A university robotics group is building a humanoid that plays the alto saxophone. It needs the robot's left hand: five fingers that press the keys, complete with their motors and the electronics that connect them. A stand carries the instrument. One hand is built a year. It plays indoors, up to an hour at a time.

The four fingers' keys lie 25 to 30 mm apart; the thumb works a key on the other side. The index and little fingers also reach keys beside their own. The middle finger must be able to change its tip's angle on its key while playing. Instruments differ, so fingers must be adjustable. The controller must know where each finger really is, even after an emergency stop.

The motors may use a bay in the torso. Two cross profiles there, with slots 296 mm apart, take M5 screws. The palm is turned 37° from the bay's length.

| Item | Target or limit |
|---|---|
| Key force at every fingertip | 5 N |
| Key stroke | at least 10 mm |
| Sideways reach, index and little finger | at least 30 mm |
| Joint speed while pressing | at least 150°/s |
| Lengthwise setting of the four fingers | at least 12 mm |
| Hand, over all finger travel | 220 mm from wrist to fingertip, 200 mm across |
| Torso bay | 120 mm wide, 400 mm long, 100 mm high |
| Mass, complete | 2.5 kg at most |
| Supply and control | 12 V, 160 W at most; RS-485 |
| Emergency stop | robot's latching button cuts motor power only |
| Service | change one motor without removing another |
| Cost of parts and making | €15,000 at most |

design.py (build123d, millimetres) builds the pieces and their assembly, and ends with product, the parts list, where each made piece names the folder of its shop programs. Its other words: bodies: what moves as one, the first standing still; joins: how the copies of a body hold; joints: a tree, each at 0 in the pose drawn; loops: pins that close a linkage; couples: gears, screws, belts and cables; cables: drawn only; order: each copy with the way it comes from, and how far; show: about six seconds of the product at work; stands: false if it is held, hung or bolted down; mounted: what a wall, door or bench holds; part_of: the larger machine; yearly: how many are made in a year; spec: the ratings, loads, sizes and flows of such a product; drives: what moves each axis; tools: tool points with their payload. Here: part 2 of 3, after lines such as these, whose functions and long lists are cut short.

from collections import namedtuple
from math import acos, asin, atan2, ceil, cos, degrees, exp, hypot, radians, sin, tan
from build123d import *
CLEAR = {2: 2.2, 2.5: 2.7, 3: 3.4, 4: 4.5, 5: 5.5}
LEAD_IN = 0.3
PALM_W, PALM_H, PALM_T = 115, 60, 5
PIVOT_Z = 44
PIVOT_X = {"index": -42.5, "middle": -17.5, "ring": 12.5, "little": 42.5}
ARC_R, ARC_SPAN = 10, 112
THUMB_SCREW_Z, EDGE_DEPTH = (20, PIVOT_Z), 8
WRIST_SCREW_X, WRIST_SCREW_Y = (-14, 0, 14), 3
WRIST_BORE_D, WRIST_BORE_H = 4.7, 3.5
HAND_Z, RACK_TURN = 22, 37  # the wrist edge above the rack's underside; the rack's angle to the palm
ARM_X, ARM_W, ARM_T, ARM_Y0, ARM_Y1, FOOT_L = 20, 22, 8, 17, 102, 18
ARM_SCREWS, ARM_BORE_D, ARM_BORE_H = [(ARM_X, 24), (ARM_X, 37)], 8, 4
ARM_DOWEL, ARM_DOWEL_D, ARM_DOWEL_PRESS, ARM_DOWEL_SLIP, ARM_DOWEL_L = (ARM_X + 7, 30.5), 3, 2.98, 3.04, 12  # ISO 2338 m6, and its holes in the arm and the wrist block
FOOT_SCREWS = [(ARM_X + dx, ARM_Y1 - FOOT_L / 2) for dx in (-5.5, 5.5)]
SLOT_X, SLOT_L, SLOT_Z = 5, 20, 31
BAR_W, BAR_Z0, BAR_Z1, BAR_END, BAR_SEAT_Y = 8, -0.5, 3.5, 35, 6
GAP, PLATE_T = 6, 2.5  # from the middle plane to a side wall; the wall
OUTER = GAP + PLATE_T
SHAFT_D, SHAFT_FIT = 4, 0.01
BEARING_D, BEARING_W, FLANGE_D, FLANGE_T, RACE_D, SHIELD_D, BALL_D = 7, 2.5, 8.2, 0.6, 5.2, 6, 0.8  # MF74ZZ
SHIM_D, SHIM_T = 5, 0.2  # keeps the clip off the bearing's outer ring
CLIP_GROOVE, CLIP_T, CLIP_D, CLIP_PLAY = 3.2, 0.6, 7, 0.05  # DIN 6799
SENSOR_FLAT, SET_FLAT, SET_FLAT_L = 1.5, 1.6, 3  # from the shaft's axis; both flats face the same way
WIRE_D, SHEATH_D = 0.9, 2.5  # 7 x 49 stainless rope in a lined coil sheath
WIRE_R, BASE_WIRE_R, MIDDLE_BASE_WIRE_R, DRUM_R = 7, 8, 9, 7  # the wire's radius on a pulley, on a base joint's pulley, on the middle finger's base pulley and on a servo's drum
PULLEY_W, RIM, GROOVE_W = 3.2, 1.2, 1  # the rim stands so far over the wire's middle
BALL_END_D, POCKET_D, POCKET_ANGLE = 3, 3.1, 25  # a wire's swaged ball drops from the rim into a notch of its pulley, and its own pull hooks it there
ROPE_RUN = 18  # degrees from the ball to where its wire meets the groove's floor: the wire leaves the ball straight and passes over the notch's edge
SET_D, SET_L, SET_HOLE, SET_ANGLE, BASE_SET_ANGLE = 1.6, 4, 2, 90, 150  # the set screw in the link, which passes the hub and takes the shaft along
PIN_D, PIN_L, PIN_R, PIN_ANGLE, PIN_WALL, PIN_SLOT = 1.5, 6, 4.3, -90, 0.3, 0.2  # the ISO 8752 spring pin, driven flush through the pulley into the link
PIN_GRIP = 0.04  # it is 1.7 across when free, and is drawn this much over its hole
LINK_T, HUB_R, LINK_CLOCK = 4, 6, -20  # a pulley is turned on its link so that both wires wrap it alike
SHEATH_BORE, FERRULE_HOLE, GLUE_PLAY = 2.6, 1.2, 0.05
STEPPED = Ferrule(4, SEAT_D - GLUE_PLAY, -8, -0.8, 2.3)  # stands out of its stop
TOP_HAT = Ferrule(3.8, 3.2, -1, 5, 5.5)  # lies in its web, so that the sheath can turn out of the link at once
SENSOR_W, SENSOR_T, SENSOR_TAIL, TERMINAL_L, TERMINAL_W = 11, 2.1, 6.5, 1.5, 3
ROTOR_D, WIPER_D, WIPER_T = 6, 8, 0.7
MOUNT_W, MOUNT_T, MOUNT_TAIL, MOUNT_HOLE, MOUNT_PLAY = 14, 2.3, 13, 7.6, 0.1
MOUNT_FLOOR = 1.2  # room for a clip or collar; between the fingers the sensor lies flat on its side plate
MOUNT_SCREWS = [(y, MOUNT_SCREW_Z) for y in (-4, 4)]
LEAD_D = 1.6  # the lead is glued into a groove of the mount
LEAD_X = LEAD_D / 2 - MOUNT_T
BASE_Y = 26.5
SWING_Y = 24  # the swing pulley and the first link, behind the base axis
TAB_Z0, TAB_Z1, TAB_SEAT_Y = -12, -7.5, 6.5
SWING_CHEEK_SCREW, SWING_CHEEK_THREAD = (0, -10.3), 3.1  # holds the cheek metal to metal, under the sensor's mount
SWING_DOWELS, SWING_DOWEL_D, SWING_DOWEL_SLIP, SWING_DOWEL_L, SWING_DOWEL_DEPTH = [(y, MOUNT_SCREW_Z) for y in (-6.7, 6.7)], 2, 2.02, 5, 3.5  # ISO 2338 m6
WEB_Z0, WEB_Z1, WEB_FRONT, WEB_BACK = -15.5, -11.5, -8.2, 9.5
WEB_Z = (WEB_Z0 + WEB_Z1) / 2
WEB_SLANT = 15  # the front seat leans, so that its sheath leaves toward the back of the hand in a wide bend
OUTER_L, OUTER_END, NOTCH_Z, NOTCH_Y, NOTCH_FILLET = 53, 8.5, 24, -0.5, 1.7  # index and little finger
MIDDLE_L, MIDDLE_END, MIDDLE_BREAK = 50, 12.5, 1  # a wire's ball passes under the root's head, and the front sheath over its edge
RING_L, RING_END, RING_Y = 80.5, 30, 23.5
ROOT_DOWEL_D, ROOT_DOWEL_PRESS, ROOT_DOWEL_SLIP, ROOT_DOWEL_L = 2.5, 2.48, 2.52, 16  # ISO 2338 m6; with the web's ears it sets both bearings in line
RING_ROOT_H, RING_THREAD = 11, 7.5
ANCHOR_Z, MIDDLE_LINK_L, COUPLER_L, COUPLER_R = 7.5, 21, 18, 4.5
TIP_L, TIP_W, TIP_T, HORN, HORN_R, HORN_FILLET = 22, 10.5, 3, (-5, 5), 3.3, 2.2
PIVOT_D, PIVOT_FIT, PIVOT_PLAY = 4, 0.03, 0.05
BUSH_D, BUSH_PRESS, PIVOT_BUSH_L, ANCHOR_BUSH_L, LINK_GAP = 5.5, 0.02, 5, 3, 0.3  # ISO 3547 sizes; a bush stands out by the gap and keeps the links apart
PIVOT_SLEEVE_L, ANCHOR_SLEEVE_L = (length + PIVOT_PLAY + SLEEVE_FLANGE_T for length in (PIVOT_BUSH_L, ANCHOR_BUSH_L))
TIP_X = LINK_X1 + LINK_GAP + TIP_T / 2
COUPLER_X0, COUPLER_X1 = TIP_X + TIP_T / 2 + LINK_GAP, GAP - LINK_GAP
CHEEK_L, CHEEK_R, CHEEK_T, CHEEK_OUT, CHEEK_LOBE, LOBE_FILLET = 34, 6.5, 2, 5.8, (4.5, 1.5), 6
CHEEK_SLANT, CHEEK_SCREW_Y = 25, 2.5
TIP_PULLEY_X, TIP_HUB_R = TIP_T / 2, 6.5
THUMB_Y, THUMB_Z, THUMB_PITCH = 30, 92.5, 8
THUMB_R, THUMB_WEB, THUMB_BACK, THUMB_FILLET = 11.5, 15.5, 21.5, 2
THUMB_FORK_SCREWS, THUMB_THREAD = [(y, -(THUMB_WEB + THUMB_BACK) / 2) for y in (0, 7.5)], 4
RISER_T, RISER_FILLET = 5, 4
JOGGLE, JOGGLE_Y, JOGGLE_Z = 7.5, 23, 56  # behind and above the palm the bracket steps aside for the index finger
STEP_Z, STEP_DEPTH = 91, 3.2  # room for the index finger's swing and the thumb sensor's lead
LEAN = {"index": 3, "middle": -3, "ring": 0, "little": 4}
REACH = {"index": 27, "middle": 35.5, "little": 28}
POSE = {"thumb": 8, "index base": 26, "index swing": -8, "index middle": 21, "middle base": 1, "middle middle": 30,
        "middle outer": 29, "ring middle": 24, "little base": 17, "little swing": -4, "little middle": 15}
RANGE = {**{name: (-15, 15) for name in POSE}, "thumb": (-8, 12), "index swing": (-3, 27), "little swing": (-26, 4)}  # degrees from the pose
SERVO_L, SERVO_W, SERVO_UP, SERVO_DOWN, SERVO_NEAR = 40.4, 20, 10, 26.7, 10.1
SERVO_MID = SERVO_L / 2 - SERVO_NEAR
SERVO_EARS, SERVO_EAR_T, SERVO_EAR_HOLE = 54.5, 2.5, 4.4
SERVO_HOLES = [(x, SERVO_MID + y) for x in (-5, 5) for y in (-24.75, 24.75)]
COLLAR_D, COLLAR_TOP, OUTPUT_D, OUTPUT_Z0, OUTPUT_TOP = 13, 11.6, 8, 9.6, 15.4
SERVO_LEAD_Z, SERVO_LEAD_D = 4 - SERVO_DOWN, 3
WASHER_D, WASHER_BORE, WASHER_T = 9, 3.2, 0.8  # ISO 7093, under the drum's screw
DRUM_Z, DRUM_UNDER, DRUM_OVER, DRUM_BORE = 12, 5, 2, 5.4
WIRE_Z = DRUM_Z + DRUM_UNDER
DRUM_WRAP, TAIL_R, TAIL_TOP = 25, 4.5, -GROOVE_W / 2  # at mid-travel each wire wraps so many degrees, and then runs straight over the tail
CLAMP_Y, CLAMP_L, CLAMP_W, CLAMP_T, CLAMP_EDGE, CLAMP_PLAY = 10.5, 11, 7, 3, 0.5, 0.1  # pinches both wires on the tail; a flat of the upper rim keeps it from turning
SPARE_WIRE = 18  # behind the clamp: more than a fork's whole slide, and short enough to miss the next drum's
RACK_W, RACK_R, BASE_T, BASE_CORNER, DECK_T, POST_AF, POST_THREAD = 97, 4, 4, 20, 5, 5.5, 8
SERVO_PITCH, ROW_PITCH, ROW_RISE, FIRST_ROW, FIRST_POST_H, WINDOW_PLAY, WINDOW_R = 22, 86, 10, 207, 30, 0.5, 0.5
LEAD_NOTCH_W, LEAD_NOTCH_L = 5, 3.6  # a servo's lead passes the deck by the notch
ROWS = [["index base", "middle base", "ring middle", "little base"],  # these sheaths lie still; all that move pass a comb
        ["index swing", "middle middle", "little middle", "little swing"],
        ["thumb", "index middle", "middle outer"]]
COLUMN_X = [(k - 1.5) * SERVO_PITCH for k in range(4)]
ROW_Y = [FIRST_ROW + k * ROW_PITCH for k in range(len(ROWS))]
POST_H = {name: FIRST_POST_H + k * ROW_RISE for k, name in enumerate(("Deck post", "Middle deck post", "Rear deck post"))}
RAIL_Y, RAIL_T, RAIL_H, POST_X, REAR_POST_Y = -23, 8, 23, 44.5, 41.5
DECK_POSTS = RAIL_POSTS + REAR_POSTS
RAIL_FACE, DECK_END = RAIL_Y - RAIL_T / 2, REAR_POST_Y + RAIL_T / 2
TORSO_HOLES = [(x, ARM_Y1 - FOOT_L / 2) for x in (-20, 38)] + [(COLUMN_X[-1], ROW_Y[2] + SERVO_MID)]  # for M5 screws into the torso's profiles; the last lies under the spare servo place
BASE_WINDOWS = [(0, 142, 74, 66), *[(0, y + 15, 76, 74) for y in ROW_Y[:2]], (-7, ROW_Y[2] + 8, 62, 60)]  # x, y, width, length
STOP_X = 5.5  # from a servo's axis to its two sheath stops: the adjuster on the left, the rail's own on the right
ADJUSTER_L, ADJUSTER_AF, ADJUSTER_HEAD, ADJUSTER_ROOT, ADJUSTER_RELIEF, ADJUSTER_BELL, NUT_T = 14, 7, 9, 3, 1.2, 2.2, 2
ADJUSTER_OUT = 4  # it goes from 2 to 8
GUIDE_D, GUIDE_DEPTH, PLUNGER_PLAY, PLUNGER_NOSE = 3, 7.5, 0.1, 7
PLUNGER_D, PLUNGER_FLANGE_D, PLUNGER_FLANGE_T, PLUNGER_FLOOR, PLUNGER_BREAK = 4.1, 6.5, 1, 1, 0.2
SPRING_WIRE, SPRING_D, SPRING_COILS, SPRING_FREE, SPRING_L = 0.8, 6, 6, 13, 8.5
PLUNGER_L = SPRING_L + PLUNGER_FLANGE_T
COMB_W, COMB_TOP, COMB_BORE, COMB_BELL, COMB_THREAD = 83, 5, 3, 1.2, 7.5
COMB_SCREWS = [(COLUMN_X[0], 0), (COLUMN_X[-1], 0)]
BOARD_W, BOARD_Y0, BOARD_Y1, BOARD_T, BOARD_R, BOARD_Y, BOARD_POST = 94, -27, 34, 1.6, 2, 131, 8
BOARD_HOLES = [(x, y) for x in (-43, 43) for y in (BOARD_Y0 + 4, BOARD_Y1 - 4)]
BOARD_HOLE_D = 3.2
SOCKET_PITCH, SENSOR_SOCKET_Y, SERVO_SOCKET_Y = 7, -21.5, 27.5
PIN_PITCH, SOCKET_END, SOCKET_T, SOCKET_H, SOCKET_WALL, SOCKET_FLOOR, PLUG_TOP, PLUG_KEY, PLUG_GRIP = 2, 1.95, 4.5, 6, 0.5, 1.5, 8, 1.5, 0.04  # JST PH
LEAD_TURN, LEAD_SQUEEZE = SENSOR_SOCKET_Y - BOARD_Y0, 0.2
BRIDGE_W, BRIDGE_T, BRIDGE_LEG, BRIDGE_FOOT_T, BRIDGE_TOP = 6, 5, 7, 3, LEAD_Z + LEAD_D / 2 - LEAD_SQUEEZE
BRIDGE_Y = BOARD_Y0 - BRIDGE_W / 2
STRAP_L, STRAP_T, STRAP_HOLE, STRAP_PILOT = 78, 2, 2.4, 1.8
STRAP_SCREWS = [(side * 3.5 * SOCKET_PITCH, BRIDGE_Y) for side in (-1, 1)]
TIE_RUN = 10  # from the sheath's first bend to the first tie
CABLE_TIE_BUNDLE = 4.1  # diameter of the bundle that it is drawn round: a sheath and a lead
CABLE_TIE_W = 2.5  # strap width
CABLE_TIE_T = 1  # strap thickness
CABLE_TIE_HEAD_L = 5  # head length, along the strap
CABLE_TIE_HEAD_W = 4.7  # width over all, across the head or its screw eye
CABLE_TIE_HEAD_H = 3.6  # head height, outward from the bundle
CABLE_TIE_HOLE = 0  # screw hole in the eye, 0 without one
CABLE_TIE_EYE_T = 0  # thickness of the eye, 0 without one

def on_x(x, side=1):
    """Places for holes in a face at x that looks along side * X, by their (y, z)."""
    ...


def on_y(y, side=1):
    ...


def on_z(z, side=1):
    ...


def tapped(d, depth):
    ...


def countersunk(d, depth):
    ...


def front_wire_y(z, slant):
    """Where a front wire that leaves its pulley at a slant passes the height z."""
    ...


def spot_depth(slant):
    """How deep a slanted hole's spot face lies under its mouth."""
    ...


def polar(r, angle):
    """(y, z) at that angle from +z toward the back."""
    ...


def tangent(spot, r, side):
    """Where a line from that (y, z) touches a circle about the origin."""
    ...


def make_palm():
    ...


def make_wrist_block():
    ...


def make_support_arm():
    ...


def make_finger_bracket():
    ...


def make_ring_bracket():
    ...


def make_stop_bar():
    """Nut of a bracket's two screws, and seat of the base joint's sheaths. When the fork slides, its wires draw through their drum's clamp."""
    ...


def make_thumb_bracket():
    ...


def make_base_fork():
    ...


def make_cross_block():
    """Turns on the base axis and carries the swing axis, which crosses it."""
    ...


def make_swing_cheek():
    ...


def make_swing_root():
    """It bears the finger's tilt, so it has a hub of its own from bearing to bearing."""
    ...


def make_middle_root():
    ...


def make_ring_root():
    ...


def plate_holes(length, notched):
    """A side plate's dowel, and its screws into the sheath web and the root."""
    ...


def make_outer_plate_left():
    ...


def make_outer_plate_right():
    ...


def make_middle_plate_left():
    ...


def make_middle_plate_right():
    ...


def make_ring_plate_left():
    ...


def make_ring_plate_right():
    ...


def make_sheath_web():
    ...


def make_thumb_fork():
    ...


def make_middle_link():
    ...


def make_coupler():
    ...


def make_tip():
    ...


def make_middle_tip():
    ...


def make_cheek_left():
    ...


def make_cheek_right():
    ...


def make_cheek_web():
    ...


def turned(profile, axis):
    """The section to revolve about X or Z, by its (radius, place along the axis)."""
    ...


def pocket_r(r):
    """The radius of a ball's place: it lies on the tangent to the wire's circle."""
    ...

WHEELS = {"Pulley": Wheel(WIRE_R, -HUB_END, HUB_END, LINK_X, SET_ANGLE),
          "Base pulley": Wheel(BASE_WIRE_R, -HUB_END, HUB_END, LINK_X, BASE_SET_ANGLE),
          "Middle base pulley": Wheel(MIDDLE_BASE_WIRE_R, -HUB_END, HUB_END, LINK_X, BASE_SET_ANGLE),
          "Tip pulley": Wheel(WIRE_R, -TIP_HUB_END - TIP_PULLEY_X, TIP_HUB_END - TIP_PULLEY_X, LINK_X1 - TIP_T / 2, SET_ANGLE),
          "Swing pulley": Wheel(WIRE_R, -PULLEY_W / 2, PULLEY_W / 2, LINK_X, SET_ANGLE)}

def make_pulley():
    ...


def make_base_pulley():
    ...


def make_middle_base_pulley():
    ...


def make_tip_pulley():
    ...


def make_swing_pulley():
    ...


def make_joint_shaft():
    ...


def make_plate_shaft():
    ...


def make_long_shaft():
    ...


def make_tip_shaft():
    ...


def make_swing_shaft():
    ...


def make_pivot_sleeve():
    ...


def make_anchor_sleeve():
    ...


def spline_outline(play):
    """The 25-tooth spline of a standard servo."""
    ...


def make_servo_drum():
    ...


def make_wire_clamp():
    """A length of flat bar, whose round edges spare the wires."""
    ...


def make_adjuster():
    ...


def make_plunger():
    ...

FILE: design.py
def make_plunger_spring():
    return ring(SPRING_D - 2 * SPRING_WIRE, SPRING_D, SPRING_L)


# ---------------------------------------------------------------- sensors

def sensor_outline(play=0, floor=0):
    with BuildSketch(Plane.YZ.offset(-floor)) as outline:
        Circle(SENSOR_W / 2 + play)
        Rectangle(SENSOR_W + 2 * play, SENSOR_TAIL + play, align=(Align.CENTER, Align.MAX))
    return outline.sketch


def sensor_mount(floor):
    """From the wall's outer face. Nothing stands over it: its screws are countersunk."""
    top = -floor - MOUNT_T
    with BuildPart() as mount:
        with BuildSketch(Plane.YZ) as outline:
            Circle(MOUNT_W / 2)
            Rectangle(MOUNT_W, MOUNT_TAIL, align=(Align.CENTER, Align.MAX))
            fillet(outline.vertices().group_by(Axis.Y)[0], 2)
            Circle(MOUNT_HOLE / 2, mode=Mode.SUBTRACT)
        extrude(amount=top)
        extrude(sensor_outline(MOUNT_PLAY, floor), amount=-MOUNT_T, mode=Mode.SUBTRACT)
        with Locations((top, 0, 0)):  # the terminals' room and the lead's groove
            Box(LEAD_D, TERMINAL_W + 2 * MOUNT_PLAY, SENSOR_TAIL + TERMINAL_L + 2 * MOUNT_PLAY, align=(Align.MIN, Align.CENTER, Align.MAX), mode=Mode.SUBTRACT)
            Box(LEAD_D, LEAD_D + MOUNT_PLAY, MOUNT_TAIL, align=(Align.MIN, Align.CENTER, Align.MAX), mode=Mode.SUBTRACT)
        with on_x(top, -1)(*MOUNT_SCREWS):
            countersunk(2, -top)
    return mount.part


def make_sensor_mount():
    return sensor_mount(MOUNT_FLOOR)


def make_flat_sensor_mount():
    return sensor_mount(0)


def make_sensor_body():
    with BuildPart() as body:
        extrude(sensor_outline(), amount=-SENSOR_T)
        with on_x(0)((0, 0)):
            Hole(ROTOR_D / 2 + 0.05, SENSOR_T)
        with Locations(Plane.YZ.offset(-SENSOR_T / 2)):
            Cylinder(WIPER_D / 2 + 0.05, WIPER_T + 0.1, mode=Mode.SUBTRACT)
        with Locations(*[(LEAD_X, k * (TERMINAL_W - 0.7) / 2, -SENSOR_TAIL) for k in (-1, 0, 1)]):  # terminals
            Box(0.3, 0.7, TERMINAL_L, align=(Align.CENTER, Align.CENTER, Align.MAX))
    return body.part


def make_sensor_rotor():
    middle = Plane.YZ.offset(-SENSOR_T / 2)
    with BuildPart() as rotor:
        with Locations(middle):
            Cylinder(ROTOR_D / 2, SENSOR_T - 0.2)
            Cylinder(WIPER_D / 2, WIPER_T)
        with BuildSketch(middle):
            Circle(SHAFT_D / 2)
            with Locations((0, SENSOR_FLAT)):
                Rectangle(SHAFT_D, SHAFT_D, align=(Align.CENTER, Align.MIN), mode=Mode.SUBTRACT)
        extrude(amount=SENSOR_T, both=True, mode=Mode.SUBTRACT)
    return rotor.part


# ---------------------------------------------------------------- rack

SERVO_AT = {name: (column, row) for row, names in enumerate(ROWS) for column, name in enumerate(names)}
EAR_SCREWS = [(x + dx, dy) for x in COLUMN_X for dx, dy in SERVO_HOLES]
POSTS = [(x, row_y + y) for row_y in ROW_Y for x, y in DECK_POSTS]
BOARD_POSTS = [(x, BOARD_Y + y) for x, y in BOARD_HOLES]


def make_rack_base():
    with BuildPart() as base:
        with BuildSketch() as outline:
            left, front, end = -RACK_W / 2, ARM_Y1 - FOOT_L, ROW_Y[-1] + DECK_END
            Polygon((left, front + BASE_CORNER), (left + BASE_CORNER, front), (-left, front), (-left, end), (left, end), align=None)
            fillet(outline.vertices(), RACK_R)
            with Locations(*TORSO_HOLES):
                Circle(CLEAR[5] / 2, mode=Mode.SUBTRACT)
            for x, y, width, length in BASE_WINDOWS:
                with Locations((x, y)):
                    RectangleRounded(width, length, 2 * RACK_R, mode=Mode.SUBTRACT)
        extrude(amount=BASE_T)
        with on_z(0, -1)(*POSTS, *BOARD_POSTS):
            countersunk(3, BASE_T)
        with on_z(0, -1)(*FOOT_SCREWS):
            countersunk(4, BASE_T)
    return base.part


def make_servo_deck():
    with BuildPart() as deck:
        with BuildSketch():
            with Locations((0, RAIL_FACE)):
                RectangleRounded(RACK_W, DECK_END - RAIL_FACE, RACK_R, align=(Align.CENTER, Align.MIN))
            with Locations((0, SERVO_MID)):
                RectangleRounded(COLUMN_X[-1] - COLUMN_X[0] + SERVO_W + WINDOW_PLAY, SERVO_L + WINDOW_PLAY, WINDOW_R, mode=Mode.SUBTRACT)
            with Locations(*[(x, -SERVO_NEAR - WINDOW_PLAY / 2) for x in COLUMN_X]):
                SlotOverall(2 * LEAD_NOTCH_L, LEAD_NOTCH_W, rotation=90, mode=Mode.SUBTRACT)
            with Locations(*DECK_POSTS):
                Circle(CLEAR[3] / 2, mode=Mode.SUBTRACT)
            with Locations(*EAR_SCREWS):
                Circle(3 / 2, mode=Mode.SUBTRACT)
        extrude(amount=DECK_T)
    return deck.part


def make_stop_rail():
    with BuildPart() as rail:
        Box(RACK_W, RAIL_T, RAIL_H, align=(Align.CENTER, Align.CENTER, Align.MIN))
        with on_z(RAIL_H)((-POST_X, 0), (POST_X, 0)):
            Hole(CLEAR[3] / 2, RAIL_H)
        with on_z(RAIL_H)(*COMB_SCREWS):
            tapped(3, COMB_THREAD)
        with on_y(-RAIL_T / 2, -1)(*[(x - STOP_X, WIRE_Z) for x in COLUMN_X]):
            Hole(4 / 2, RAIL_T)
        with on_y(-RAIL_T / 2, -1)(*[(x + STOP_X, WIRE_Z) for x in COLUMN_X]):
            CounterSinkHole(GUIDE_D / 2, GUIDE_D / 2 + LEAD_IN / 2, RAIL_T, 90)
    return rail.part


def comb_height(tiers):
    return WIRE_Z + tiers * ROW_RISE + COMB_TOP - RAIL_H


def comb(tiers):
    """Stands on a rail. The sheaths slide in its bell-mouthed bores, in line with their plungers."""
    with BuildPart() as guide:
        Box(COMB_W, RAIL_T, comb_height(tiers), align=(Align.CENTER, Align.CENTER, Align.MIN))
        with on_y(RAIL_T / 2)(*[(x + side * STOP_X, WIRE_Z + (k + 1) * ROW_RISE - RAIL_H) for k in range(tiers) for x in COLUMN_X for side in (-1, 1)]):
            Hole(COMB_BORE / 2)
        fillet(guide.edges().filter_by(GeomType.CIRCLE), COMB_BELL)
        with Locations(*COMB_SCREWS):
            Hole(CLEAR[3] / 2)
    return guide.part


def make_front_comb():
    return comb(2)


def make_rear_comb():
    return comb(1)


SOCKET_X = [(k - (len(SERVO_AT) - 1) / 2) * SOCKET_PITCH for k in range(len(SERVO_AT))]
FRONT_HOLES, REAR_HOLES = BOARD_HOLES[::2], BOARD_HOLES[1::2]


def make_lead_clamp():
    """In the board's frame: a bridge with a groove for each sensor lead."""
    with BuildPart() as bridge:
        with Locations((0, BRIDGE_Y, BRIDGE_TOP)):
            Box(BOARD_W, BRIDGE_W, BRIDGE_T, align=DOWN)
        for x, y in FRONT_HOLES:
            with Locations((x / abs(x) * (BOARD_W - BRIDGE_LEG) / 2, BRIDGE_Y - BRIDGE_W / 2, BOARD_T)):
                Box(BRIDGE_LEG, BRIDGE_W, BRIDGE_TOP - BOARD_T, align=(Align.CENTER, Align.MIN, Align.MIN))
                Box(BRIDGE_LEG, y - BOARD_Y0 + BRIDGE_W + BRIDGE_LEG / 2, BRIDGE_FOOT_T, align=(Align.CENTER, Align.MIN, Align.MIN))
        with Locations(*[(x, BRIDGE_Y, BRIDGE_TOP) for x in SOCKET_X]):
            Box(LEAD_D + LEAD_SQUEEZE, BRIDGE_W, LEAD_D - LEAD_SQUEEZE, align=DOWN, mode=Mode.SUBTRACT)
        with Locations(*FRONT_HOLES):
            Hole(CLEAR[3] / 2)
        with Locations(*STRAP_SCREWS):
            Hole(STRAP_PILOT / 2)
    return bridge.part


def make_lead_strap():
    with BuildPart() as strap:
        with BuildSketch(Plane.YZ):
            RectangleRounded(BRIDGE_W, STRAP_T, CLAMP_EDGE, align=(Align.CENTER, Align.MIN))
        extrude(amount=STRAP_L / 2, both=True)
        with Locations(*[(x, 0) for x, y in STRAP_SCREWS]):
            Hole(STRAP_HOLE / 2)
    return strap.part


def make_interface_board():
    with BuildPart() as board:
        with BuildSketch():
            with Locations((0, BOARD_Y0)):
                RectangleRounded(BOARD_W, BOARD_Y1 - BOARD_Y0, BOARD_R, align=(Align.CENTER, Align.MIN))
            with Locations(*BOARD_HOLES):
                Circle(BOARD_HOLE_D / 2, mode=Mode.SUBTRACT)
        extrude(amount=BOARD_T)
    return board.part


# ---------------------------------------------------------------- bought pieces

UP = (Align.CENTER, Align.CENTER, Align.MIN)
DOWN = (Align.CENTER, Align.CENTER, Align.MAX)


def make_servo_case():
    with BuildPart() as case:
        with BuildSketch(Plane.XY.offset(-SERVO_DOWN)):
            with Locations((0, SERVO_MID)):
                RectangleRounded(SERVO_W, SERVO_L, 1)
        extrude(amount=SERVO_DOWN + SERVO_UP)
        with BuildSketch():
            with Locations((0, SERVO_MID)):
                RectangleRounded(SERVO_W, SERVO_EARS, 1.6)
            with Locations(*SERVO_HOLES):
                Circle(SERVO_EAR_HOLE / 2, mode=Mode.SUBTRACT)
        extrude(amount=SERVO_EAR_T)
        with BuildSketch():  # the covers of the output and of the last gear
            Circle(COLLAR_D / 2)
            with Locations((0, 8)):
                Circle(5)
        extrude(amount=COLLAR_TOP)
        with Locations((0, 0, COLLAR_TOP)):
            Hole(OUTPUT_D / 2 + 0.05, COLLAR_TOP - OUTPUT_Z0)
    return case.part


def make_servo_output():
    with BuildPart() as output:
        with Locations((0, 0, OUTPUT_Z0)):
            Cylinder(OUTPUT_D / 2, DRUM_Z - OUTPUT_Z0, align=UP)
        with BuildSketch(Plane.XY.offset(DRUM_Z)):
            Polygon(*spline_outline(0), align=None)
        extrude(amount=OUTPUT_TOP - DRUM_Z)
        with Locations((0, 0, OUTPUT_TOP)):
            Hole(3 / 2, 5)
    return output.part


def ring(inside, outside, height):
    with BuildPart() as part:
        Cylinder(outside / 2, height, align=UP)
        Hole(inside / 2)
    return part.part


def make_bearing_outer():
    """The flange stands on z = 0; the shields are drawn with the outer ring."""
    with BuildPart() as outer:
        Cylinder(FLANGE_D / 2, FLANGE_T, align=UP)
        Cylinder(BEARING_D / 2, BEARING_W - FLANGE_T, align=DOWN)
        with Locations((0, 0, FLANGE_T), (0, 0, FLANGE_T - BEARING_W)):
            Hole(SHIELD_D / 2, 0.2)
        Hole(RACE_D / 2 + 0.05)
        with Locations((0, 0, FLANGE_T - BEARING_W / 2)):
            Torus(RACE_D / 2, BALL_D / 2 + 0.02, mode=Mode.SUBTRACT)
    return outer.part


def make_bearing_inner():
    """The row of balls is drawn with the inner ring."""
    with BuildPart() as inner:
        with Locations((0, 0, FLANGE_T)):
            Cylinder(RACE_D / 2, BEARING_W, align=DOWN)
        with Locations((0, 0, FLANGE_T - BEARING_W / 2)):
            Torus(RACE_D / 2, BALL_D / 2)
        Hole(SHAFT_D / 2)
        chamfer([edge for edge in inner.edges().filter_by(GeomType.CIRCLE) if edge.radius == SHAFT_D / 2], 0.1)
    return inner.part


def plug_outline(pins, grip=0):
    with BuildSketch(Plane.XY.offset(SOCKET_FLOOR)) as outline:
        Rectangle(SOCKET_T - 2 * SOCKET_WALL + grip, (pins - 1) * PIN_PITCH + 2 * (SOCKET_END - SOCKET_WALL) + grip)
        Rectangle(SOCKET_T / 2, PLUG_KEY * (pins - 1), align=(Align.MIN, Align.CENTER))
    return outline.sketch


def make_socket(pins):
    with BuildPart() as socket:
        Box(SOCKET_T, (pins - 1) * PIN_PITCH + 2 * SOCKET_END, SOCKET_H, align=UP)
        extrude(plug_outline(pins), amount=SOCKET_H, mode=Mode.SUBTRACT)
    return socket.part


def make_plug(pins):
    with BuildPart() as plug:
        extrude(plug_outline(pins, PLUG_GRIP), amount=PLUG_TOP - SOCKET_FLOOR)
        with Locations((0, 0, PLUG_TOP)):
            Box(SOCKET_T, (pins - 1) * PIN_PITCH + 2 * SOCKET_END, 1, align=DOWN)
    return plug.part


def make_clip():
    with BuildPart() as clip:
        with BuildSketch():
            Circle(CLIP_D / 2)
            Circle(CLIP_GROOVE / 2, mode=Mode.SUBTRACT)
            Polygon((-1.35, 0), (-1.35, -1), (-2.2, -4), (2.2, -4), (1.35, -1), (1.35, 0), align=None, mode=Mode.SUBTRACT)
        extrude(amount=CLIP_T)
    return clip.part


def make_wire_ball():
    with BuildPart() as ball:
        Sphere(BALL_END_D / 2)
        with on_y(0)((0, 0)):
            Hole(WIRE_D / 2 + 0.05)
    return ball.part


def make_ferrule(size):
    outer, nose, hole, bore = size.outer_d / 2, size.nose_d / 2, FERRULE_HOLE / 2, SHEATH_BORE / 2
    with BuildPart() as ferrule:
        revolve(turned([(bore, size.mouth), (outer, size.mouth), (outer, 0), (nose, 0), (nose, size.nose), (hole, size.nose), (hole, size.floor), (bore, size.floor)], Axis.Z), Axis.Z)
        ends = ferrule.edges().filter_by(GeomType.CIRCLE).group_by(Axis.Z)
        fillet([ends[0].sort_by(SortBy.RADIUS)[0], *ends[-1]], LEAD_IN)
    return ferrule.part


def make_cable_tie_tie():
    r = CABLE_TIE_BUNDLE / 2
    with BuildPart() as tie:
        with Locations((-r - CABLE_TIE_T / 2, 0, -r - CABLE_TIE_HEAD_H / 2)):
            Box(CABLE_TIE_HEAD_L, CABLE_TIE_HEAD_W, CABLE_TIE_HEAD_H)
            fillet(tie.edges().filter_by(Axis.Z), CABLE_TIE_HEAD_L / 5)
            fillet(tie.faces().sort_by(Axis.Z)[0].edges(), CABLE_TIE_T / 3)
            Box(CABLE_TIE_T * 2, CABLE_TIE_W + 0.6, CABLE_TIE_HEAD_H, mode=Mode.SUBTRACT)  # the slot for the tail
            Box(CABLE_TIE_T, CABLE_TIE_W, CABLE_TIE_HEAD_H)  # the tail, cut flush
        with BuildSketch(Plane.XZ):  # the strap leaves the head sideways and comes back down into it
            Circle(r + CABLE_TIE_T)
            with Locations((-(r + CABLE_TIE_T) / 2, -(r + CABLE_TIE_T) / 2)):
                Rectangle(r + CABLE_TIE_T, r + CABLE_TIE_T)
            Circle(r, mode=Mode.SUBTRACT)
            with Locations((-r / 2, -r / 2)):
                Rectangle(r, r, mode=Mode.SUBTRACT)
        extrude(amount=CABLE_TIE_W / 2, both=True)
        if CABLE_TIE_HOLE:  # the screw eye below the head, its back flush with the head's side, so that the tail runs along the wall
            with BuildSketch(Plane((-r - CABLE_TIE_T / 2 - CABLE_TIE_HEAD_L / 2, 0, -r - CABLE_TIE_HEAD_H - CABLE_TIE_HOLE), (0, 1, 0), (1, 0, 0))):
                Circle(CABLE_TIE_HOLE)
                with Locations((0, CABLE_TIE_HOLE / 2 + 0.5)):
                    Rectangle(1.4 * CABLE_TIE_HOLE, CABLE_TIE_HOLE + 1)
                Circle(CABLE_TIE_HOLE / 2, mode=Mode.SUBTRACT)
            extrude(amount=CABLE_TIE_EYE_T)
    return tie.part


def make_spring_pin():
    with BuildPart() as pin:
        Cylinder((PIN_D + PIN_GRIP) / 2, PIN_L, align=UP)
        chamfer(pin.edges().filter_by(GeomType.CIRCLE), PIN_WALL / 2)
        Hole(PIN_D / 2 - PIN_WALL)
        Box(PIN_D, PIN_SLOT, PIN_L, align=(Align.MIN, Align.CENTER, Align.MIN), mode=Mode.SUBTRACT)
    return pin.part


def make_bush(length):
    with BuildPart() as bush:
        Cylinder((BUSH_D + BUSH_PRESS) / 2, length, align=UP)
        chamfer(bush.edges().sort_by(Axis.Z)[0], LEAD_IN / 2)
        Hole(PIVOT_D / 2)
    return bush.part


def make_dowel(d, length):
    with BuildPart() as pin:
        Cylinder(d / 2, length, align=UP)
        chamfer(pin.edges().filter_by(GeomType.CIRCLE), d / 10)
    return pin.part


HEADS = {"ISO4762": {2: (3.8, 2), 2.5: (4.5, 2.5), 3: (5.5, 3), 4: (7, 4)}, "ISO7380": {2.5: (4.7, 1.4), 3: (5.7, 1.65), 4: (7.6, 2.2)}, "ISO7380-2": {3: (6.9, 1.65)},
         "ISO4017": {3: (5.5, 2)}, "TAPPING": {2.2: (4.2, 1.8)}}
# All screws on the fingers and the drums go in with medium threadlocker.
SCREWS = {"Pivot clamp screw": ("ISO7380", 4, 16), "Slide clamp screw": ("ISO7380", 4, 10), "Ring pivot screw": ("ISO7380", 4, 12), "Ring clamp screw": ("ISO7380", 4, 16),
          "Wrist screw": ("ISO4762", 2.5, 12), "Arm screw": ("ISO4762", 4, 12), "Foot screw": ("ISO10642", 4, 12),
          "Thumb bracket screw": ("ISO7380", 2.5, 12), "Thumb top screw": ("ISO10642", 2.5, 5), "Thumb fork screw": ("ISO10642", 2.5, 8),
          "Plate screw": ("ISO10642", 2, 6), "Cheek screw": ("ISO10642", 2, 5), "Swing cheek screw": ("ISO10642", 2, 5), "Set screw": ("ISO4026", SET_D, SET_L),
          "Pivot screw": ("ISO4017", 3, 8), "Anchor screw": ("ISO4017", 3, 6),
          "Mount screw": ("ISO10642", 2, 6), "Flat mount screw": ("ISO10642", 2, 5), "Swing screw": ("ISO10642", 2, 10),
          "Servo screw": ("ISO7380-2", 3, 6), "Drum screw": ("ISO7380-2", 3, 8), "Wire clamp screw": ("ISO7380-2", 3, 8),
          "Post screw": ("ISO10642", 3, 10), "Board post screw": ("ISO10642", 3, 8),
          "Rail screw": ("ISO4762", 3, 35), "Deck screw": ("ISO4762", 3, 10), "Board screw": ("ISO7380", 3, 5),
          "Front comb screw": ("ISO4762", 3, 25), "Rear comb screw": ("ISO4762", 3, 14), "Lead clamp screw": ("ISO7380", 3, 8), "Strap screw": ("TAPPING", 2.2, 6.5)}
KEY = {1.6: 0.7, 2: 1.3, 2.2: 1.3, 2.5: 1.5, 3: 2, 4: 2.5}


def make_screw(standard, d, length):
    with BuildPart() as screw:
        Cylinder(d / 2, length, align=DOWN)
        chamfer(screw.edges().sort_by(Axis.Z)[0], 0.1 * d)
        across, top = HEADS[standard][d] if standard in HEADS else (d, 0)
        if standard == "ISO4017":
            with BuildSketch():
                RegularPolygon(across / 2, 6, major_radius=False)
            extrude(amount=top)
        else:
            if standard == "ISO10642":
                Cone(d / 2, 1.12 * d, 0.62 * d, align=DOWN)
            elif top:
                Cylinder(across / 2, top, align=UP)
                fillet(screw.edges().sort_by(Axis.Z)[-1], top * (0.1 if standard == "ISO4762" else 0.8))
            with BuildSketch(Plane.XY.offset(top)):
                RegularPolygon(KEY[d] / 2, 6, major_radius=False)
            extrude(amount=-0.45 * d, mode=Mode.SUBTRACT)
    return screw.part


def make_hexagon(af, height, d, depth):
    """A nut or standoff, tapped so deep from each end."""
    with BuildPart() as nut:
        with BuildSketch():
            RegularPolygon(af / 2, 6, major_radius=False, rotation=30)
        extrude(amount=height)
        with Locations((0, 0, 0), (0, 0, height)):
            Hole(d / 2, depth)
    return nut.part


# ---------------------------------------------------------------- where everything stands

HAND = Pos(0, 0, HAND_Z)
RACK = Rot(0, 0, RACK_TURN)
DECKS = [RACK * Pos(0, y, BASE_T + height + DECK_T) for y, height in zip(ROW_Y, POST_H.values())]
FINGER = {name: HAND * Pos(x, 0, PIVOT_Z) * Rot(0, -LEAN[name], 0) for name, x in PIVOT_X.items()}
FORK = {name: FINGER[name] * Pos(0, BASE_Y, reach) for name, reach in REACH.items()}
THUMB = Pos(-PALM_W / 2 - RISER_T - JOGGLE - OUTER, THUMB_Y, THUMB_Z) * Rot(90 + THUMB_PITCH, 0, 180)
RISER_HOLES = [(x, *tuple((THUMB * Pos(0, y, z)).position)[1:]) for x, (y, z) in zip((-JOGGLE - STEP_DEPTH, -JOGGLE), THUMB_FORK_SCREWS)]
TO_X, FROM_X, FROM_Y, FROM_Z = Rot(0, 90, 0), Rot(0, -90, 0), Rot(90, 0, 0), Rot(180, 0, 0)  # turns that point +z that way


class Joint(namedtuple("Joint", "name on frame shaft seat_z seat_y slant clock wall pulley_x", defaults=(WEB_Z0, WIRE_R, 0, LINK_CLOCK, OUTER, 0))):
    """A driven joint: the body that it is on, its frame there, its kind of shaft, the mouths of its ferrules' seats, its pulley's turn on the link, and its walls' outer faces."""

    @property
    def link(self):
        return self.frame * Rot(POSE[self.name], 0, 0)

    @property
    def pulley_name(self):
        if self.name.endswith("base"):
            return "Middle base pulley" if self.name == "middle base" else "Base pulley"
        return {"tip": "Tip pulley", "swing": "Swing pulley"}.get(self.shaft, "Pulley")

    @property
    def wheel(self):
        return WHEELS[self.pulley_name]

    @property
    def pulley(self):
        return self.link * Pos(self.pulley_x, 0, 0) * Rot(self.clock, 0, 0)

    @property
    def flats(self):
        return self.link * Rot(self.clock - self.wheel.set_angle, 0, 0)

    @property
    def floor(self):
        return 0 if self.shaft in ("plate", "long") else MOUNT_FLOOR

    @property
    def mount(self):
        return self.frame * Pos(-self.wall, 0, 0) * Rot(-90 * self.name.endswith("base"), 0, 0)

    @property
    def sensor(self):
        return self.mount * Pos(-self.floor, 0, 0)

    @property
    def bearings(self):
        if self.shaft in ("joint", "tip"):
            return [self.frame * Pos(FLANGE_T - self.wall, 0, 0) * FROM_X, self.frame * Pos(self.wall - FLANGE_T, 0, 0) * TO_X]
        return [self.frame * Pos(-GAP - FLANGE_T, 0, 0) * TO_X, self.frame * Pos(GAP + FLANGE_T, 0, 0) * FROM_X]

    @property
    def servo(self):
        column, row = SERVO_AT[self.name]
        return DECKS[row] * Pos(COLUMN_X[column], 0, 0)

    @property
    def drum(self):
        """The drum's tail points away from the hand at mid-travel."""
        return self.servo * Pos(0, 0, WIRE_Z) * Rot(0, 0, -sum(RANGE[self.name]) / 2)

    @property
    def ferrule(self):
        return TOP_HAT if self.slant else STEPPED

    def seat(self, side):
        """The front or the back ferrule's place, in the joint's frame; its z points at the pulley."""
        if side < 0 and self.slant:
            return Pos(self.pulley_x, front_wire_y(self.seat_z, self.slant), self.seat_z) * Rot(self.slant, 0, 0) * Pos(0, 0, spot_depth(self.slant))
        return Pos(self.pulley_x, side * self.seat_y, self.seat_z)

    def ball(self, side):
        """A ball's place in its notch; its y lies along its wire."""
        return self.pulley * Rot(-side * POCKET_ANGLE, 0, 0) * Pos(0, 0, pocket_r(self.wheel.r)) * Rot(-side * ROPE_RUN, 0, 0)

    def stop(self, side):
        """A plunger's place, on the rail for the front wire and on the adjuster for the back one; its z points at the hand."""
        return self.servo * Pos(-side * STOP_X, RAIL_FACE - (side > 0) * (ADJUSTER_OUT + ADJUSTER_HEAD), WIRE_Z) * FROM_Y


def base_joint(finger, clock):
    return Joint(f"{finger} base", "palm", FORK[finger], "joint", BAR_Z0 - REACH[finger], BAR_SEAT_Y, clock=clock)

def outer_finger(finger, shaft):
    base = base_joint(finger, LINK_CLOCK)
    swing = Joint(f"{finger} swing", base.name, base.link * Pos(0, SWING_Y, 0) * Rot(0, 0, -90), "swing", TAB_Z0, TAB_SEAT_Y, clock=0)
    return [base, swing, Joint(f"{finger} middle", swing.name, swing.link * Rot(0, 0, 90) * Pos(0, 0, OUTER_L), shaft, slant=WEB_SLANT)]


def middle_finger():
    base = base_joint("middle", 0)
    middle = Joint("middle middle", base.name, base.link * Pos(0, 0, MIDDLE_L), "plate", slant=WEB_SLANT)
    return [base, middle, Joint("middle outer", middle.name, middle.link * Pos(0, 0, CHEEK_L), "tip", slant=CHEEK_SLANT, wall=CHEEK_OUT, pulley_x=TIP_PULLEY_X)]


JOINTS = [Joint("thumb", "palm", HAND * THUMB, "joint", -THUMB_BACK), *outer_finger("index", "plate"), *middle_finger(),
          Joint("ring middle", "palm", FINGER["ring"] * Pos(0, RING_Y, RING_L), "plate", slant=WEB_SLANT), *outer_finger("little", "long")]
J = {joint.name: joint for joint in JOINTS}
COUPLED = [J[name] for name in ("thumb", "index middle", "ring middle", "little middle")]
SWINGS = [J["index swing"], J["little swing"]]
CLIPPED = [joint for joint in JOINTS if joint.shaft in ("joint", "tip")]
RAISED, FLAT = [joint for joint in JOINTS if joint.floor], [joint for joint in JOINTS if not joint.floor]
WEBBED, STEP_SEATED = ([joint for joint in JOINTS if joint.ferrule == size] for size in (TOP_HAT, STEPPED))
BASED = ["index", "middle", "little"]
PLATED = [(J["index middle"], "Outer", OUTER_L - OUTER_END), (J["middle middle"], "Middle", MIDDLE_L - MIDDLE_END),
          (J["ring middle"], "Ring", RING_L - RING_END), (J["little middle"], "Outer", OUTER_L - OUTER_END)]


def linkage(joint):
    """The frames of the tip and of the coupler: the tip's horn stays a coupler's length from the anchor."""
    knuckle = Vector(*polar(MIDDLE_LINK_L, -POSE[joint.name]))
    span, horn = knuckle - Vector(0, ANCHOR_Z), hypot(*HORN)
    way = degrees(atan2(-span.X, span.Y) + acos((COUPLER_L ** 2 - span.length ** 2 - horn ** 2) / (2 * span.length * horn)))
    rod = span + Vector(*polar(horn, -way))
    return (joint.frame * Pos(TIP_X, knuckle.X, knuckle.Y) * Rot(way - degrees(atan2(-HORN[0], HORN[1])), 0, 0),
            joint.frame * Pos(0, 0, ANCHOR_Z) * Rot(degrees(atan2(-rod.X, rod.Y)), 0, 0))


TIPS, COUPLERS = zip(*map(linkage, COUPLED))
PIVOTS = [place * seat for place in TIPS for seat in (Pos(-TIP_T / 2, 0, 0) * FROM_X, Pos(TIP_T / 2, *HORN) * TO_X)]
ANCHORS = [place * Pos(COUPLER_X1, 0, 0) * TO_X for place in COUPLERS]
MIDDLE_TIP = J["middle outer"].link * Pos(TIP_PULLEY_X - PULLEY_W / 2 - TIP_T / 2, 0, 0)
BOARD = RACK * Pos(0, BOARD_Y, BASE_T + BOARD_POST)
RAILS = [deck * Pos(0, RAIL_Y, 0) for deck in DECKS]
BY_COLUMN = sorted(JOINTS, key=lambda joint: SERVO_AT[joint.name])
SENSOR_SOCKETS = [BOARD * Pos(x, SENSOR_SOCKET_Y, BOARD_T) for x in SOCKET_X]  # in the order of JOINTS
SERVO_SOCKETS = [BOARD * Pos(x, SERVO_SOCKET_Y, BOARD_T) for x in SOCKET_X]  # in the order of BY_COLUMN


def shim_place(joint):
    return joint.link * Pos(-joint.wall, 0, 0) * FROM_X


def spot(frame, x=0, y=0, z=0):
    return [round(v, 3) for v in (frame * Pos(x, y, z)).position]


def way(frame, x=0, y=0, z=0):
    return [round(v, 5) for v in ((frame * Pos(x, y, z)).position - frame.position).normalized()]


# ---------------------------------------------------------------- wires, sheaths and leads

UPWARD, DOWNWARD, ONWARD, HANDWARD = (0, 0, 1), (0, 0, -1), (0, 1, 0), (0, -1, 0)
LEAD_BEND, UNDER_X, UNDER_Z = 11, (0, 4, 8), 9
SHEATH_R, SENSOR_LEAD_R = 10 * SHEATH_D, 6  # the first bend out of a finger; all others are twice as wide
RIDE_L, BEND_STEP = 45, 15  # bends so near the seat ride with the finger; degrees from point to point

# The corners of the ways to the rack, from each joint's frame: its front sheath's, its back sheath's and its sensor lead's. They sag enough for the joints that they pass, and for a fork's slide
WAYS = {
    "thumb": [[(31, 39, -69)], [(14, 19, -54)], [(-14, 2, -33)]],
    "index base": [[(-27, 26, -57)], [(-31, 31, -59)], [(-42, 6, -62)]],
    "index swing": [[(-9, -39, -47)], [(-3, -18, -53)], [(34, -15, -65)]],
    "index middle": [[(2, 12, -35), (-11, 53, -95)], [(-17, 43, -103)], [(-11, 8, -22), (-11, 0, -105)]],
    "middle base": [[(-21, 21, -68)], [(-30, 33, -69)], [(-22, 8, -55)]],
    "middle middle": [[(1, 24, -48), (-43, 67, -77)], [(-19, 47, -87)], [(-11, 8, -25), (-8, 22, -80)]],
    "middle outer": [[(-5, 15, -35), (-18, 38, -131)], [(7, 54, -122)], [(-6, 12, -22), (-7, 17, -117)]],
    "ring middle": [[(-2, 10, -46)], [(-45, 45, -81)], [(-11, 6, -26), (-44, 41, -78)]],
    "little base": [[(-45, 50, -53)], [(-43, 51, -58)], [(-26, -6, -36)]],
    "little swing": [[(-33, -83, -56)], [(-29, -75, -62)], [(1, -59, -71)]],
    "little middle": [[(-10, -4, -56), (-81, 37, -105)], [(-41, 45, -100)], [(-11, 7, -25), (-36, 2, -85)]],
}


def via(body, frame, place, heading):
    return [body, spot(frame, *place), way(frame, *heading)]


def first_corner(place, heading, goal, r):
    """The corner of a bend that begins at a place and then runs straight to the goal."""
    along, aside = (goal - place).dot(heading), (goal - place).cross(heading).length - r
    return place + heading * r * tan((atan2(aside, along) + asin(r / hypot(along, aside))) / 2)


def bends_between(start, joint, places, end, r):
    """The points of each bend of a way that leads from start round the corners at those places to end, with straights between the bends."""
    first, last, middle = Vector(start[1]), Vector(end[1]), [(joint.frame * Pos(*place)).position for place in places]
    spots = [first, first_corner(first, Vector(start[2]), middle[0], r), *middle, first_corner(last, -Vector(end[2]), middle[-1], 2 * r), last]
    bends = []
    for before, at, after in zip(spots, spots[1:], spots[2:]):
        came, goes = (at - before).normalized(), (after - at).normalized()
        reach, steps = (2 * r if bends else r) * tan(radians(came.get_angle(goes) / 2)), ceil(came.get_angle(goes) / BEND_STEP)
        bend = Edge.make_tangent_arc(at - came * reach, came, at + goes * reach)
        bends.append([via(start[0] if (at - first).length < RIDE_L else end[0], Pos(), bend @ (n / steps), bend % (n / steps)) for n in range(steps + 1)])
    return bends


def sheath_bends(joint, side):
    """From the ferrule's mouth to the front comb or, in the front row, to the plunger."""
    stop, row = joint.stop(side), SERVO_AT[joint.name][1]
    entry = row * ROW_PITCH - (side > 0) * (ADJUSTER_OUT + ADJUSTER_HEAD) if row else PLUNGER_L
    mouth = via(joint.on, joint.frame * joint.seat(side), (0, 0, joint.ferrule.mouth), DOWNWARD)
    return bends_between(mouth, joint, WAYS[joint.name][side > 0], via("palm", stop, (0, 0, entry), DOWNWARD), SHEATH_R)


def ties(joint):
    """The body and the place of the tie at each end of the back sheath's flexing stretch; the lead lies on their x."""
    first, second = sheath_bends(joint, 1)[:2]
    along, left = Vector(first[-1][2]), Vector(way(joint.frame, x=-1))
    return [(body, Location(Plane(Vector(place) + along * run, left - along * left.dot(along), along)))
            for (body, place, heading), run in ((first[-1], TIE_RUN), (second[0], -CABLE_TIE_W))]


def sheath(joint, side):
    """From the floor of its ferrule to the floor of its plunger."""
    first, *others = sheath_bends(joint, side)
    tied = [via(body, place, (0, 0, 0), UPWARD) for body, place in ties(joint)] if side > 0 and joint in WEBBED else []
    return [via(joint.on, joint.frame * joint.seat(side), (0, 0, joint.ferrule.floor), DOWNWARD), *first, *tied, *sum(others, []),
            via("palm", joint.stop(side), (0, 0, PLUNGER_FLOOR), DOWNWARD)]


def round_pulley(joint, side):
    """A wire from its ball along the pulley's groove to its ferrule."""
    r, nose = joint.wheel.r, (joint.seat(side) * Pos(0, 0, joint.ferrule.nose)).position
    y, z = tangent((nose.Y, nose.Z), r, -side)
    return [via(joint.name, joint.ball(side), (0, 0, 0), (0, side, 0)), via(joint.name, joint.pulley * Rot(-side * (POCKET_ANGLE + ROPE_RUN), 0, 0), (0, 0, r), (0, side, 0)),
            *[via(joint.on, joint.frame, (joint.pulley_x, *place), (0, nose.Y - y, nose.Z - z)) for place in ((y, z), (nose.Y, nose.Z))]]


def round_drum(joint, side):
    """A wire from its stop along the drum's groove and straight under the clamp, to its spare end."""
    x, y = -side * STOP_X, RAIL_FACE + (ADJUSTER_L - ADJUSTER_OUT if side > 0 else PLUNGER_NOSE)
    meets, leaves, back = tangent((x, y), DRUM_R, side), joint.drum * Rot(0, 0, -side * DRUM_WRAP), CLAMP_Y + CLAMP_W / 2
    run = (back - DRUM_R * sin(radians(DRUM_WRAP))) / cos(radians(DRUM_WRAP))
    return [*[via("palm", joint.servo, (*place, WIRE_Z), (meets[0] - x, meets[1] - y, 0)) for place in ((x, y), meets)],
            *[via(f"{joint.name} drum", leaves, (-side * DRUM_R, along, 0), ONWARD) for along in (0, run)],
            *[via(f"{joint.name} drum", joint.drum, (-side * WIRE_D / 2, back + along, 0), ONWARD) for along in (CLAMP_W / 2, SPARE_WIRE)]]


def wire(joint, side):
    """Stretched before it is fitted. The adjuster sets both wires of a joint to 40 N, which keeps both plungers seated and the drive stiff."""
    return [*round_pulley(joint, side), *sheath(joint, side), *round_drum(joint, side)]


def sensor_lead(joint):
    """From its mount, where it is glued, through the clamp to its plug. Between the fingers it turns in behind its own link, round its first corner, and is tied there."""
    socket, places = SENSOR_SOCKETS[JOINTS.index(joint)], WAYS[joint.name][2]
    points = [via(joint.on, joint.sensor, (LEAD_X, 0, -z), DOWNWARD) for z in (SENSOR_TAIL + TERMINAL_L, MOUNT_TAIL)]
    if joint in WEBBED:
        near, far = [via(body, place, ((SHEATH_D + LEAD_D) / 2, 0, 0), UPWARD) for body, place in ties(joint)]
        points[1:], places = [*sum(bends_between(points[1], joint, places[:1], near, SENSOR_LEAD_R), []), far], places[1:]
    turn = socket * Pos(0, -LEAD_TURN, PLUG_TOP)
    return [*points[:-1], *sum(bends_between(points[-1], joint, places, via("palm", turn, (0, -BRIDGE_W, LEAD_TURN), ONWARD), SENSOR_LEAD_R), []),
            *[via("palm", turn * Rot(-angle, 0, 0), (0, 0, LEAD_TURN), ONWARD) for angle in (0, 45, 90)]]


def servo_lead(joint):
    """The leads of the rear rows run side by side under the servos in front of theirs."""
    socket, (column, row) = SERVO_SOCKETS[BY_COLUMN.index(joint)], SERVO_AT[joint.name]
    under = [via("palm", RACK, (COLUMN_X[column] + UNDER_X[row], at, UNDER_Z), HANDWARD) for at in (ROW_Y[row - 1] + SERVO_L - SERVO_NEAR + 2, FIRST_ROW - SERVO_NEAR + 2) if row]
    return [via("palm", joint.servo, (0, -SERVO_NEAR, SERVO_LEAD_Z), HANDWARD), *under,
            *[via("palm", socket * Pos(0, LEAD_BEND, PLUG_TOP) * Rot(angle, 0, 0), (0, 0, LEAD_BEND), HANDWARD) for angle in (-54, -6, 42, 90)]]


if __name__ == "__main__":
    finger_bracket, stop_bar, base_fork, cross_block = make_finger_bracket(), make_stop_bar(), make_base_fork(), make_cross_block()
    swing_cheek, swing_root, sheath_web = make_swing_cheek(), make_swing_root(), make_sheath_web()
    outer_left, outer_right = make_outer_plate_left(), make_outer_plate_right()
    middle_link, coupler, tip_plate, pivot_sleeve, anchor_sleeve = make_middle_link(), make_coupler(), make_tip(), make_pivot_sleeve(), make_anchor_sleeve()
    pivot_bush, anchor_bush = make_bush(PIVOT_BUSH_L), make_bush(ANCHOR_BUSH_L)
    root_dowel, swing_dowel = make_dowel(ROOT_DOWEL_D, ROOT_DOWEL_L), make_dowel(SWING_DOWEL_D, SWING_DOWEL_L)
    joint_pulley, base_pulley, swing_pulley = make_pulley(), make_base_pulley(), make_swing_pulley()
    joint_shaft, plate_shaft, swing_shaft = make_joint_shaft(), make_plate_shaft(), make_swing_shaft()
    mount, flat_mount, sensor, rotor = make_sensor_mount(), make_flat_sensor_mount(), make_sensor_body(), make_sensor_rotor()
    outer_ring, inner_ring = make_bearing_outer(), make_bearing_inner()
    shim, clip, wire_ball, spring_pin = ring(SHAFT_D + 0.05, SHIM_D, SHIM_T), make_clip(), make_wire_ball(), make_spring_pin()
    rail, drum, adjuster, servo_case, servo_output = make_stop_rail(), make_servo_drum(), make_adjuster(), make_servo_case(), make_servo_output()
    deck, wire_clamp, plunger, plunger_spring = make_servo_deck(), make_wire_clamp(), make_plunger(), make_plunger_spring()
    stepped_ferrule, web_ferrule, lead_tie = make_ferrule(STEPPED), make_ferrule(TOP_HAT), make_cable_tie_tie()
    front_post, middle_post, rear_post = (make_hexagon(POST_AF, height, 3, POST_THREAD) for height in POST_H.values())
    board_post = make_hexagon(POST_AF, BOARD_POST, 3, BOARD_POST / 2)
    lock_nut, washer = make_hexagon(7, NUT_T, 4, NUT_T), ring(WASHER_BORE, WASHER_D, WASHER_T)
    sensor_socket, sensor_plug, servo_socket, servo_plug = make_socket(3), make_plug(3), make_socket(4), make_plug(4)
    screw = {name: make_screw(*size) for name, size in SCREWS.items()}
    outer_joint = J["middle outer"]

    assembly = Compound(children=[
        HAND * make_palm(),  # Palm-1
        HAND * make_wrist_block(),  # Wrist block-1
        RACK * make_support_arm(),  # Support arm-1
        *[HAND * Pos(x, WRIST_SCREW_Y, WRIST_BORE_H) * FROM_Z * screw["Wrist screw"] for x in WRIST_SCREW_X],  # Wrist screw
        *[RACK * Pos(x, y, HAND_Z - ARM_T + ARM_BORE_H) * FROM_Z * screw["Arm screw"] for x, y in ARM_SCREWS],  # Arm screw
        RACK * Pos(*ARM_DOWEL, HAND_Z - ARM_T + 1) * make_dowel(ARM_DOWEL_D, ARM_DOWEL_L),  # Arm dowel-1
        *[FINGER[name] * finger_bracket for name in BASED],  # Finger bracket
        FINGER["ring"] * make_ring_bracket(),  # Ring bracket-1
        *[FINGER[name] * stop_bar for name in BASED],  # Stop bar
        *[FINGER[name] * Pos(0, 0, z) * FROM_Y * screw["Pivot clamp screw"] for name in BASED for z in (-ARC_R, ARC_R)],  # Pivot clamp screw
        *[FINGER["ring"] * Pos(0, 0, z) * FROM_Y * screw["Ring pivot screw"] for z in (-ARC_R, ARC_R)],  # Ring pivot screw
        *[FORK[name] * base_fork for name in BASED],  # Base fork
        *[FINGER[name] * Pos(x, PALM_T, REACH[name]) * FROM_Y * screw["Slide clamp screw"] for name in BASED for x in (-SLOT_X, SLOT_X)],  # Slide clamp screw
        FINGER["ring"] * Pos(0, RING_Y, RING_END) * make_ring_root(),  # Ring root-1
        *[FINGER["ring"] * Pos(x, PALM_T, RING_END - RING_ROOT_H / 2) * FROM_Y * screw["Ring clamp screw"] for x in (-SLOT_X, SLOT_X)],  # Ring clamp screw
        HAND * Pos(-PALM_W / 2, 0, 0) * make_thumb_bracket(),  # Thumb bracket-1
        *[HAND * Pos(-PALM_W / 2 - RISER_T, PALM_T / 2, z) * FROM_X * screw["Thumb bracket screw"] for z in THUMB_SCREW_Z],  # Thumb bracket screw
        J["thumb"].frame * make_thumb_fork(),  # Thumb fork-1
        HAND * Pos(-PALM_W / 2, 0, 0) * Pos(RISER_HOLES[0]) * TO_X * screw["Thumb top screw"],  # Thumb top screw-1
        HAND * Pos(-PALM_W / 2, 0, 0) * Pos(RISER_HOLES[1]) * TO_X * screw["Thumb fork screw"],  # Thumb fork screw-1
        *[J[joint.on].link * cross_block for joint in SWINGS],  # Cross block
        *[joint.frame * swing_cheek for joint in SWINGS],  # Swing cheek
        *[joint.frame * Pos(SWING_DOWEL_DEPTH - 0.5 - GAP, y, z) * FROM_X * swing_dowel for joint in SWINGS for y, z in SWING_DOWELS],  # Swing dowel
        *[joint.mount * Pos(0, *SWING_CHEEK_SCREW) * FROM_X * screw["Swing cheek screw"] for joint in SWINGS],  # Swing cheek screw
        *[joint.link * swing_root for joint in SWINGS],  # Swing root
        J["middle base"].link * make_middle_root(),  # Middle root-1
        *[J[name].frame * outer_left for name in ("index middle", "little middle")],  # Outer plate left
        *[J[name].frame * outer_right for name in ("index middle", "little middle")],  # Outer plate right
        J["middle middle"].frame * make_middle_plate_left(),  # Middle plate left-1
        J["middle middle"].frame * make_middle_plate_right(),  # Middle plate right-1
        J["ring middle"].frame * make_ring_plate_left(),  # Ring plate left-1
        J["ring middle"].frame * make_ring_plate_right(),  # Ring plate right-1
        *[joint.frame * sheath_web for joint, kind, length in PLATED],  # Sheath web
        *[joint.frame * Pos(side * OUTER, y, z) * Rot(0, side * 90, 0) * screw["Plate screw"]
          for joint, kind, length in PLATED for side in (-1, 1) for y, z in plate_holes(length, kind == "Outer")[1]],  # Plate screw
        *[joint.frame * Pos(-ROOT_DOWEL_L / 2, *plate_holes(length, kind == "Outer")[0]) * TO_X * root_dowel for joint, kind, length in PLATED],  # Root dowel
        J["middle middle"].link * make_cheek_left(),  # Cheek left-1
        J["middle middle"].link * make_cheek_right(),  # Cheek right-1
        outer_joint.frame * make_cheek_web(),  # Cheek web-1
        *[outer_joint.frame * Pos(side * CHEEK_OUT, CHEEK_SCREW_Y, WEB_Z) * Rot(0, side * 90, 0) * screw["Cheek screw"] for side in (-1, 1)],  # Cheek screw
        MIDDLE_TIP * make_middle_tip(),  # Middle tip-1
        *[joint.link * middle_link for joint in COUPLED],  # Middle link
        *[place * coupler for place in COUPLERS],  # Coupler
        *[place * tip_plate for place in TIPS],  # Tip
        *[place * pivot_bush for place in PIVOTS],  # Pivot bush
        *[place * pivot_sleeve for place in PIVOTS],  # Pivot sleeve
        *[place * Pos(0, 0, PIVOT_SLEEVE_L) * screw["Pivot screw"] for place in PIVOTS],  # Pivot screw
        *[place * anchor_bush for place in ANCHORS],  # Anchor bush
        *[place * anchor_sleeve for place in ANCHORS],  # Anchor sleeve
        *[place * Pos(0, 0, ANCHOR_SLEEVE_L) * screw["Anchor screw"] for place in ANCHORS],  # Anchor screw
        *[joint.pulley * joint_pulley for joint in JOINTS if joint.pulley_name == "Pulley"],  # Pulley
        *[joint.pulley * base_pulley for joint in JOINTS if joint.pulley_name == "Base pulley"],  # Base pulley
        J["middle base"].pulley * make_middle_base_pulley(),  # Middle base pulley-1
        outer_joint.pulley * make_tip_pulley(),  # Tip pulley-1
        *[joint.pulley * swing_pulley for joint in SWINGS],  # Swing pulley
        *[joint.pulley * Pos(PULLEY_W / 2, *polar(PIN_R, PIN_ANGLE)) * FROM_X * spring_pin for joint in JOINTS],  # Spring pin
        *[joint.ball(side) * wire_ball for joint in JOINTS for side in (-1, 1)],  # Wire ball
        *[joint.frame * joint.seat(side) * stepped_ferrule for joint in STEP_SEATED for side in (-1, 1)],  # Stepped ferrule
        *[joint.frame * joint.seat(side) * web_ferrule for joint in WEBBED for side in (-1, 1)],  # Web ferrule
        *[place * Pos(LEAD_D / 2, 0, 0) * FROM_Y * lead_tie for joint in WEBBED for body, place in ties(joint)],  # Lead tie
        *[joint.flats * Pos(joint.pulley_x + joint.wheel.set_x, 0, SET_FLAT + SET_L) * screw["Set screw"] for joint in JOINTS],  # Set screw
        *[joint.flats * joint_shaft for joint in JOINTS if joint.shaft == "joint"],  # Joint shaft
        *[joint.flats * plate_shaft for joint in JOINTS if joint.shaft == "plate"],  # Plate shaft
        *[joint.flats * swing_shaft for joint in SWINGS],  # Swing shaft
        outer_joint.flats * make_tip_shaft(),  # Tip shaft-1
        J["little middle"].flats * make_long_shaft(),  # Long shaft-1
        *[place * outer_ring for joint in JOINTS for place in joint.bearings],  # Bearing outer
        *[place * inner_ring for joint in JOINTS for place in joint.bearings],  # Bearing inner
        *[shim_place(joint) * shim for joint in CLIPPED],  # Shim
        *[shim_place(joint) * Pos(0, 0, SHIM_T) * clip for joint in CLIPPED],  # Shaft clip
        *[joint.mount * mount for joint in RAISED],  # Sensor mount
        *[joint.mount * flat_mount for joint in FLAT],  # Flat sensor mount
        *[joint.sensor * sensor for joint in JOINTS],  # Angle sensor
        *[joint.flats * Pos(-joint.wall - joint.floor, 0, 0) * rotor for joint in JOINTS],  # Sensor rotor
        *[joint.sensor * Pos(-MOUNT_T, y, z) * FROM_X * screw["Mount screw"] for joint in CLIPPED for y, z in MOUNT_SCREWS],  # Mount screw
        *[joint.sensor * Pos(-MOUNT_T, y, z) * FROM_X * screw["Flat mount screw"] for joint in FLAT for y, z in MOUNT_SCREWS],  # Flat mount screw
        *[joint.sensor * Pos(-MOUNT_T, y, z) * FROM_X * screw["Swing screw"] for joint in SWINGS for y, z in MOUNT_SCREWS],  # Swing screw
        RACK * make_rack_base(),  # Rack base-1
        *[RACK * Pos(x, y, 0) * FROM_Z * screw["Foot screw"] for x, y in FOOT_SCREWS],  # Foot screw
        *[RACK * Pos(x, ROW_Y[0] + y, BASE_T) * front_post for x, y in DECK_POSTS],  # Deck post
        *[RACK * Pos(x, ROW_Y[1] + y, BASE_T) * middle_post for x, y in DECK_POSTS],  # Middle deck post
        *[RACK * Pos(x, ROW_Y[2] + y, BASE_T) * rear_post for x, y in DECK_POSTS],  # Rear deck post
        *[RACK * Pos(x, y, 0) * FROM_Z * screw["Post screw"] for x, y in POSTS],  # Post screw
        *[RACK * Pos(x, y, BASE_T) * board_post for x, y in BOARD_POSTS],  # Board post
        *[RACK * Pos(x, y, 0) * FROM_Z * screw["Board post screw"] for x, y in BOARD_POSTS],  # Board post screw
        BOARD * make_interface_board(),  # Interface board-1
        *[BOARD * Pos(x, y, BOARD_T) * screw["Board screw"] for x, y in REAR_HOLES],  # Board screw
        BOARD * make_lead_clamp(),  # Lead clamp-1
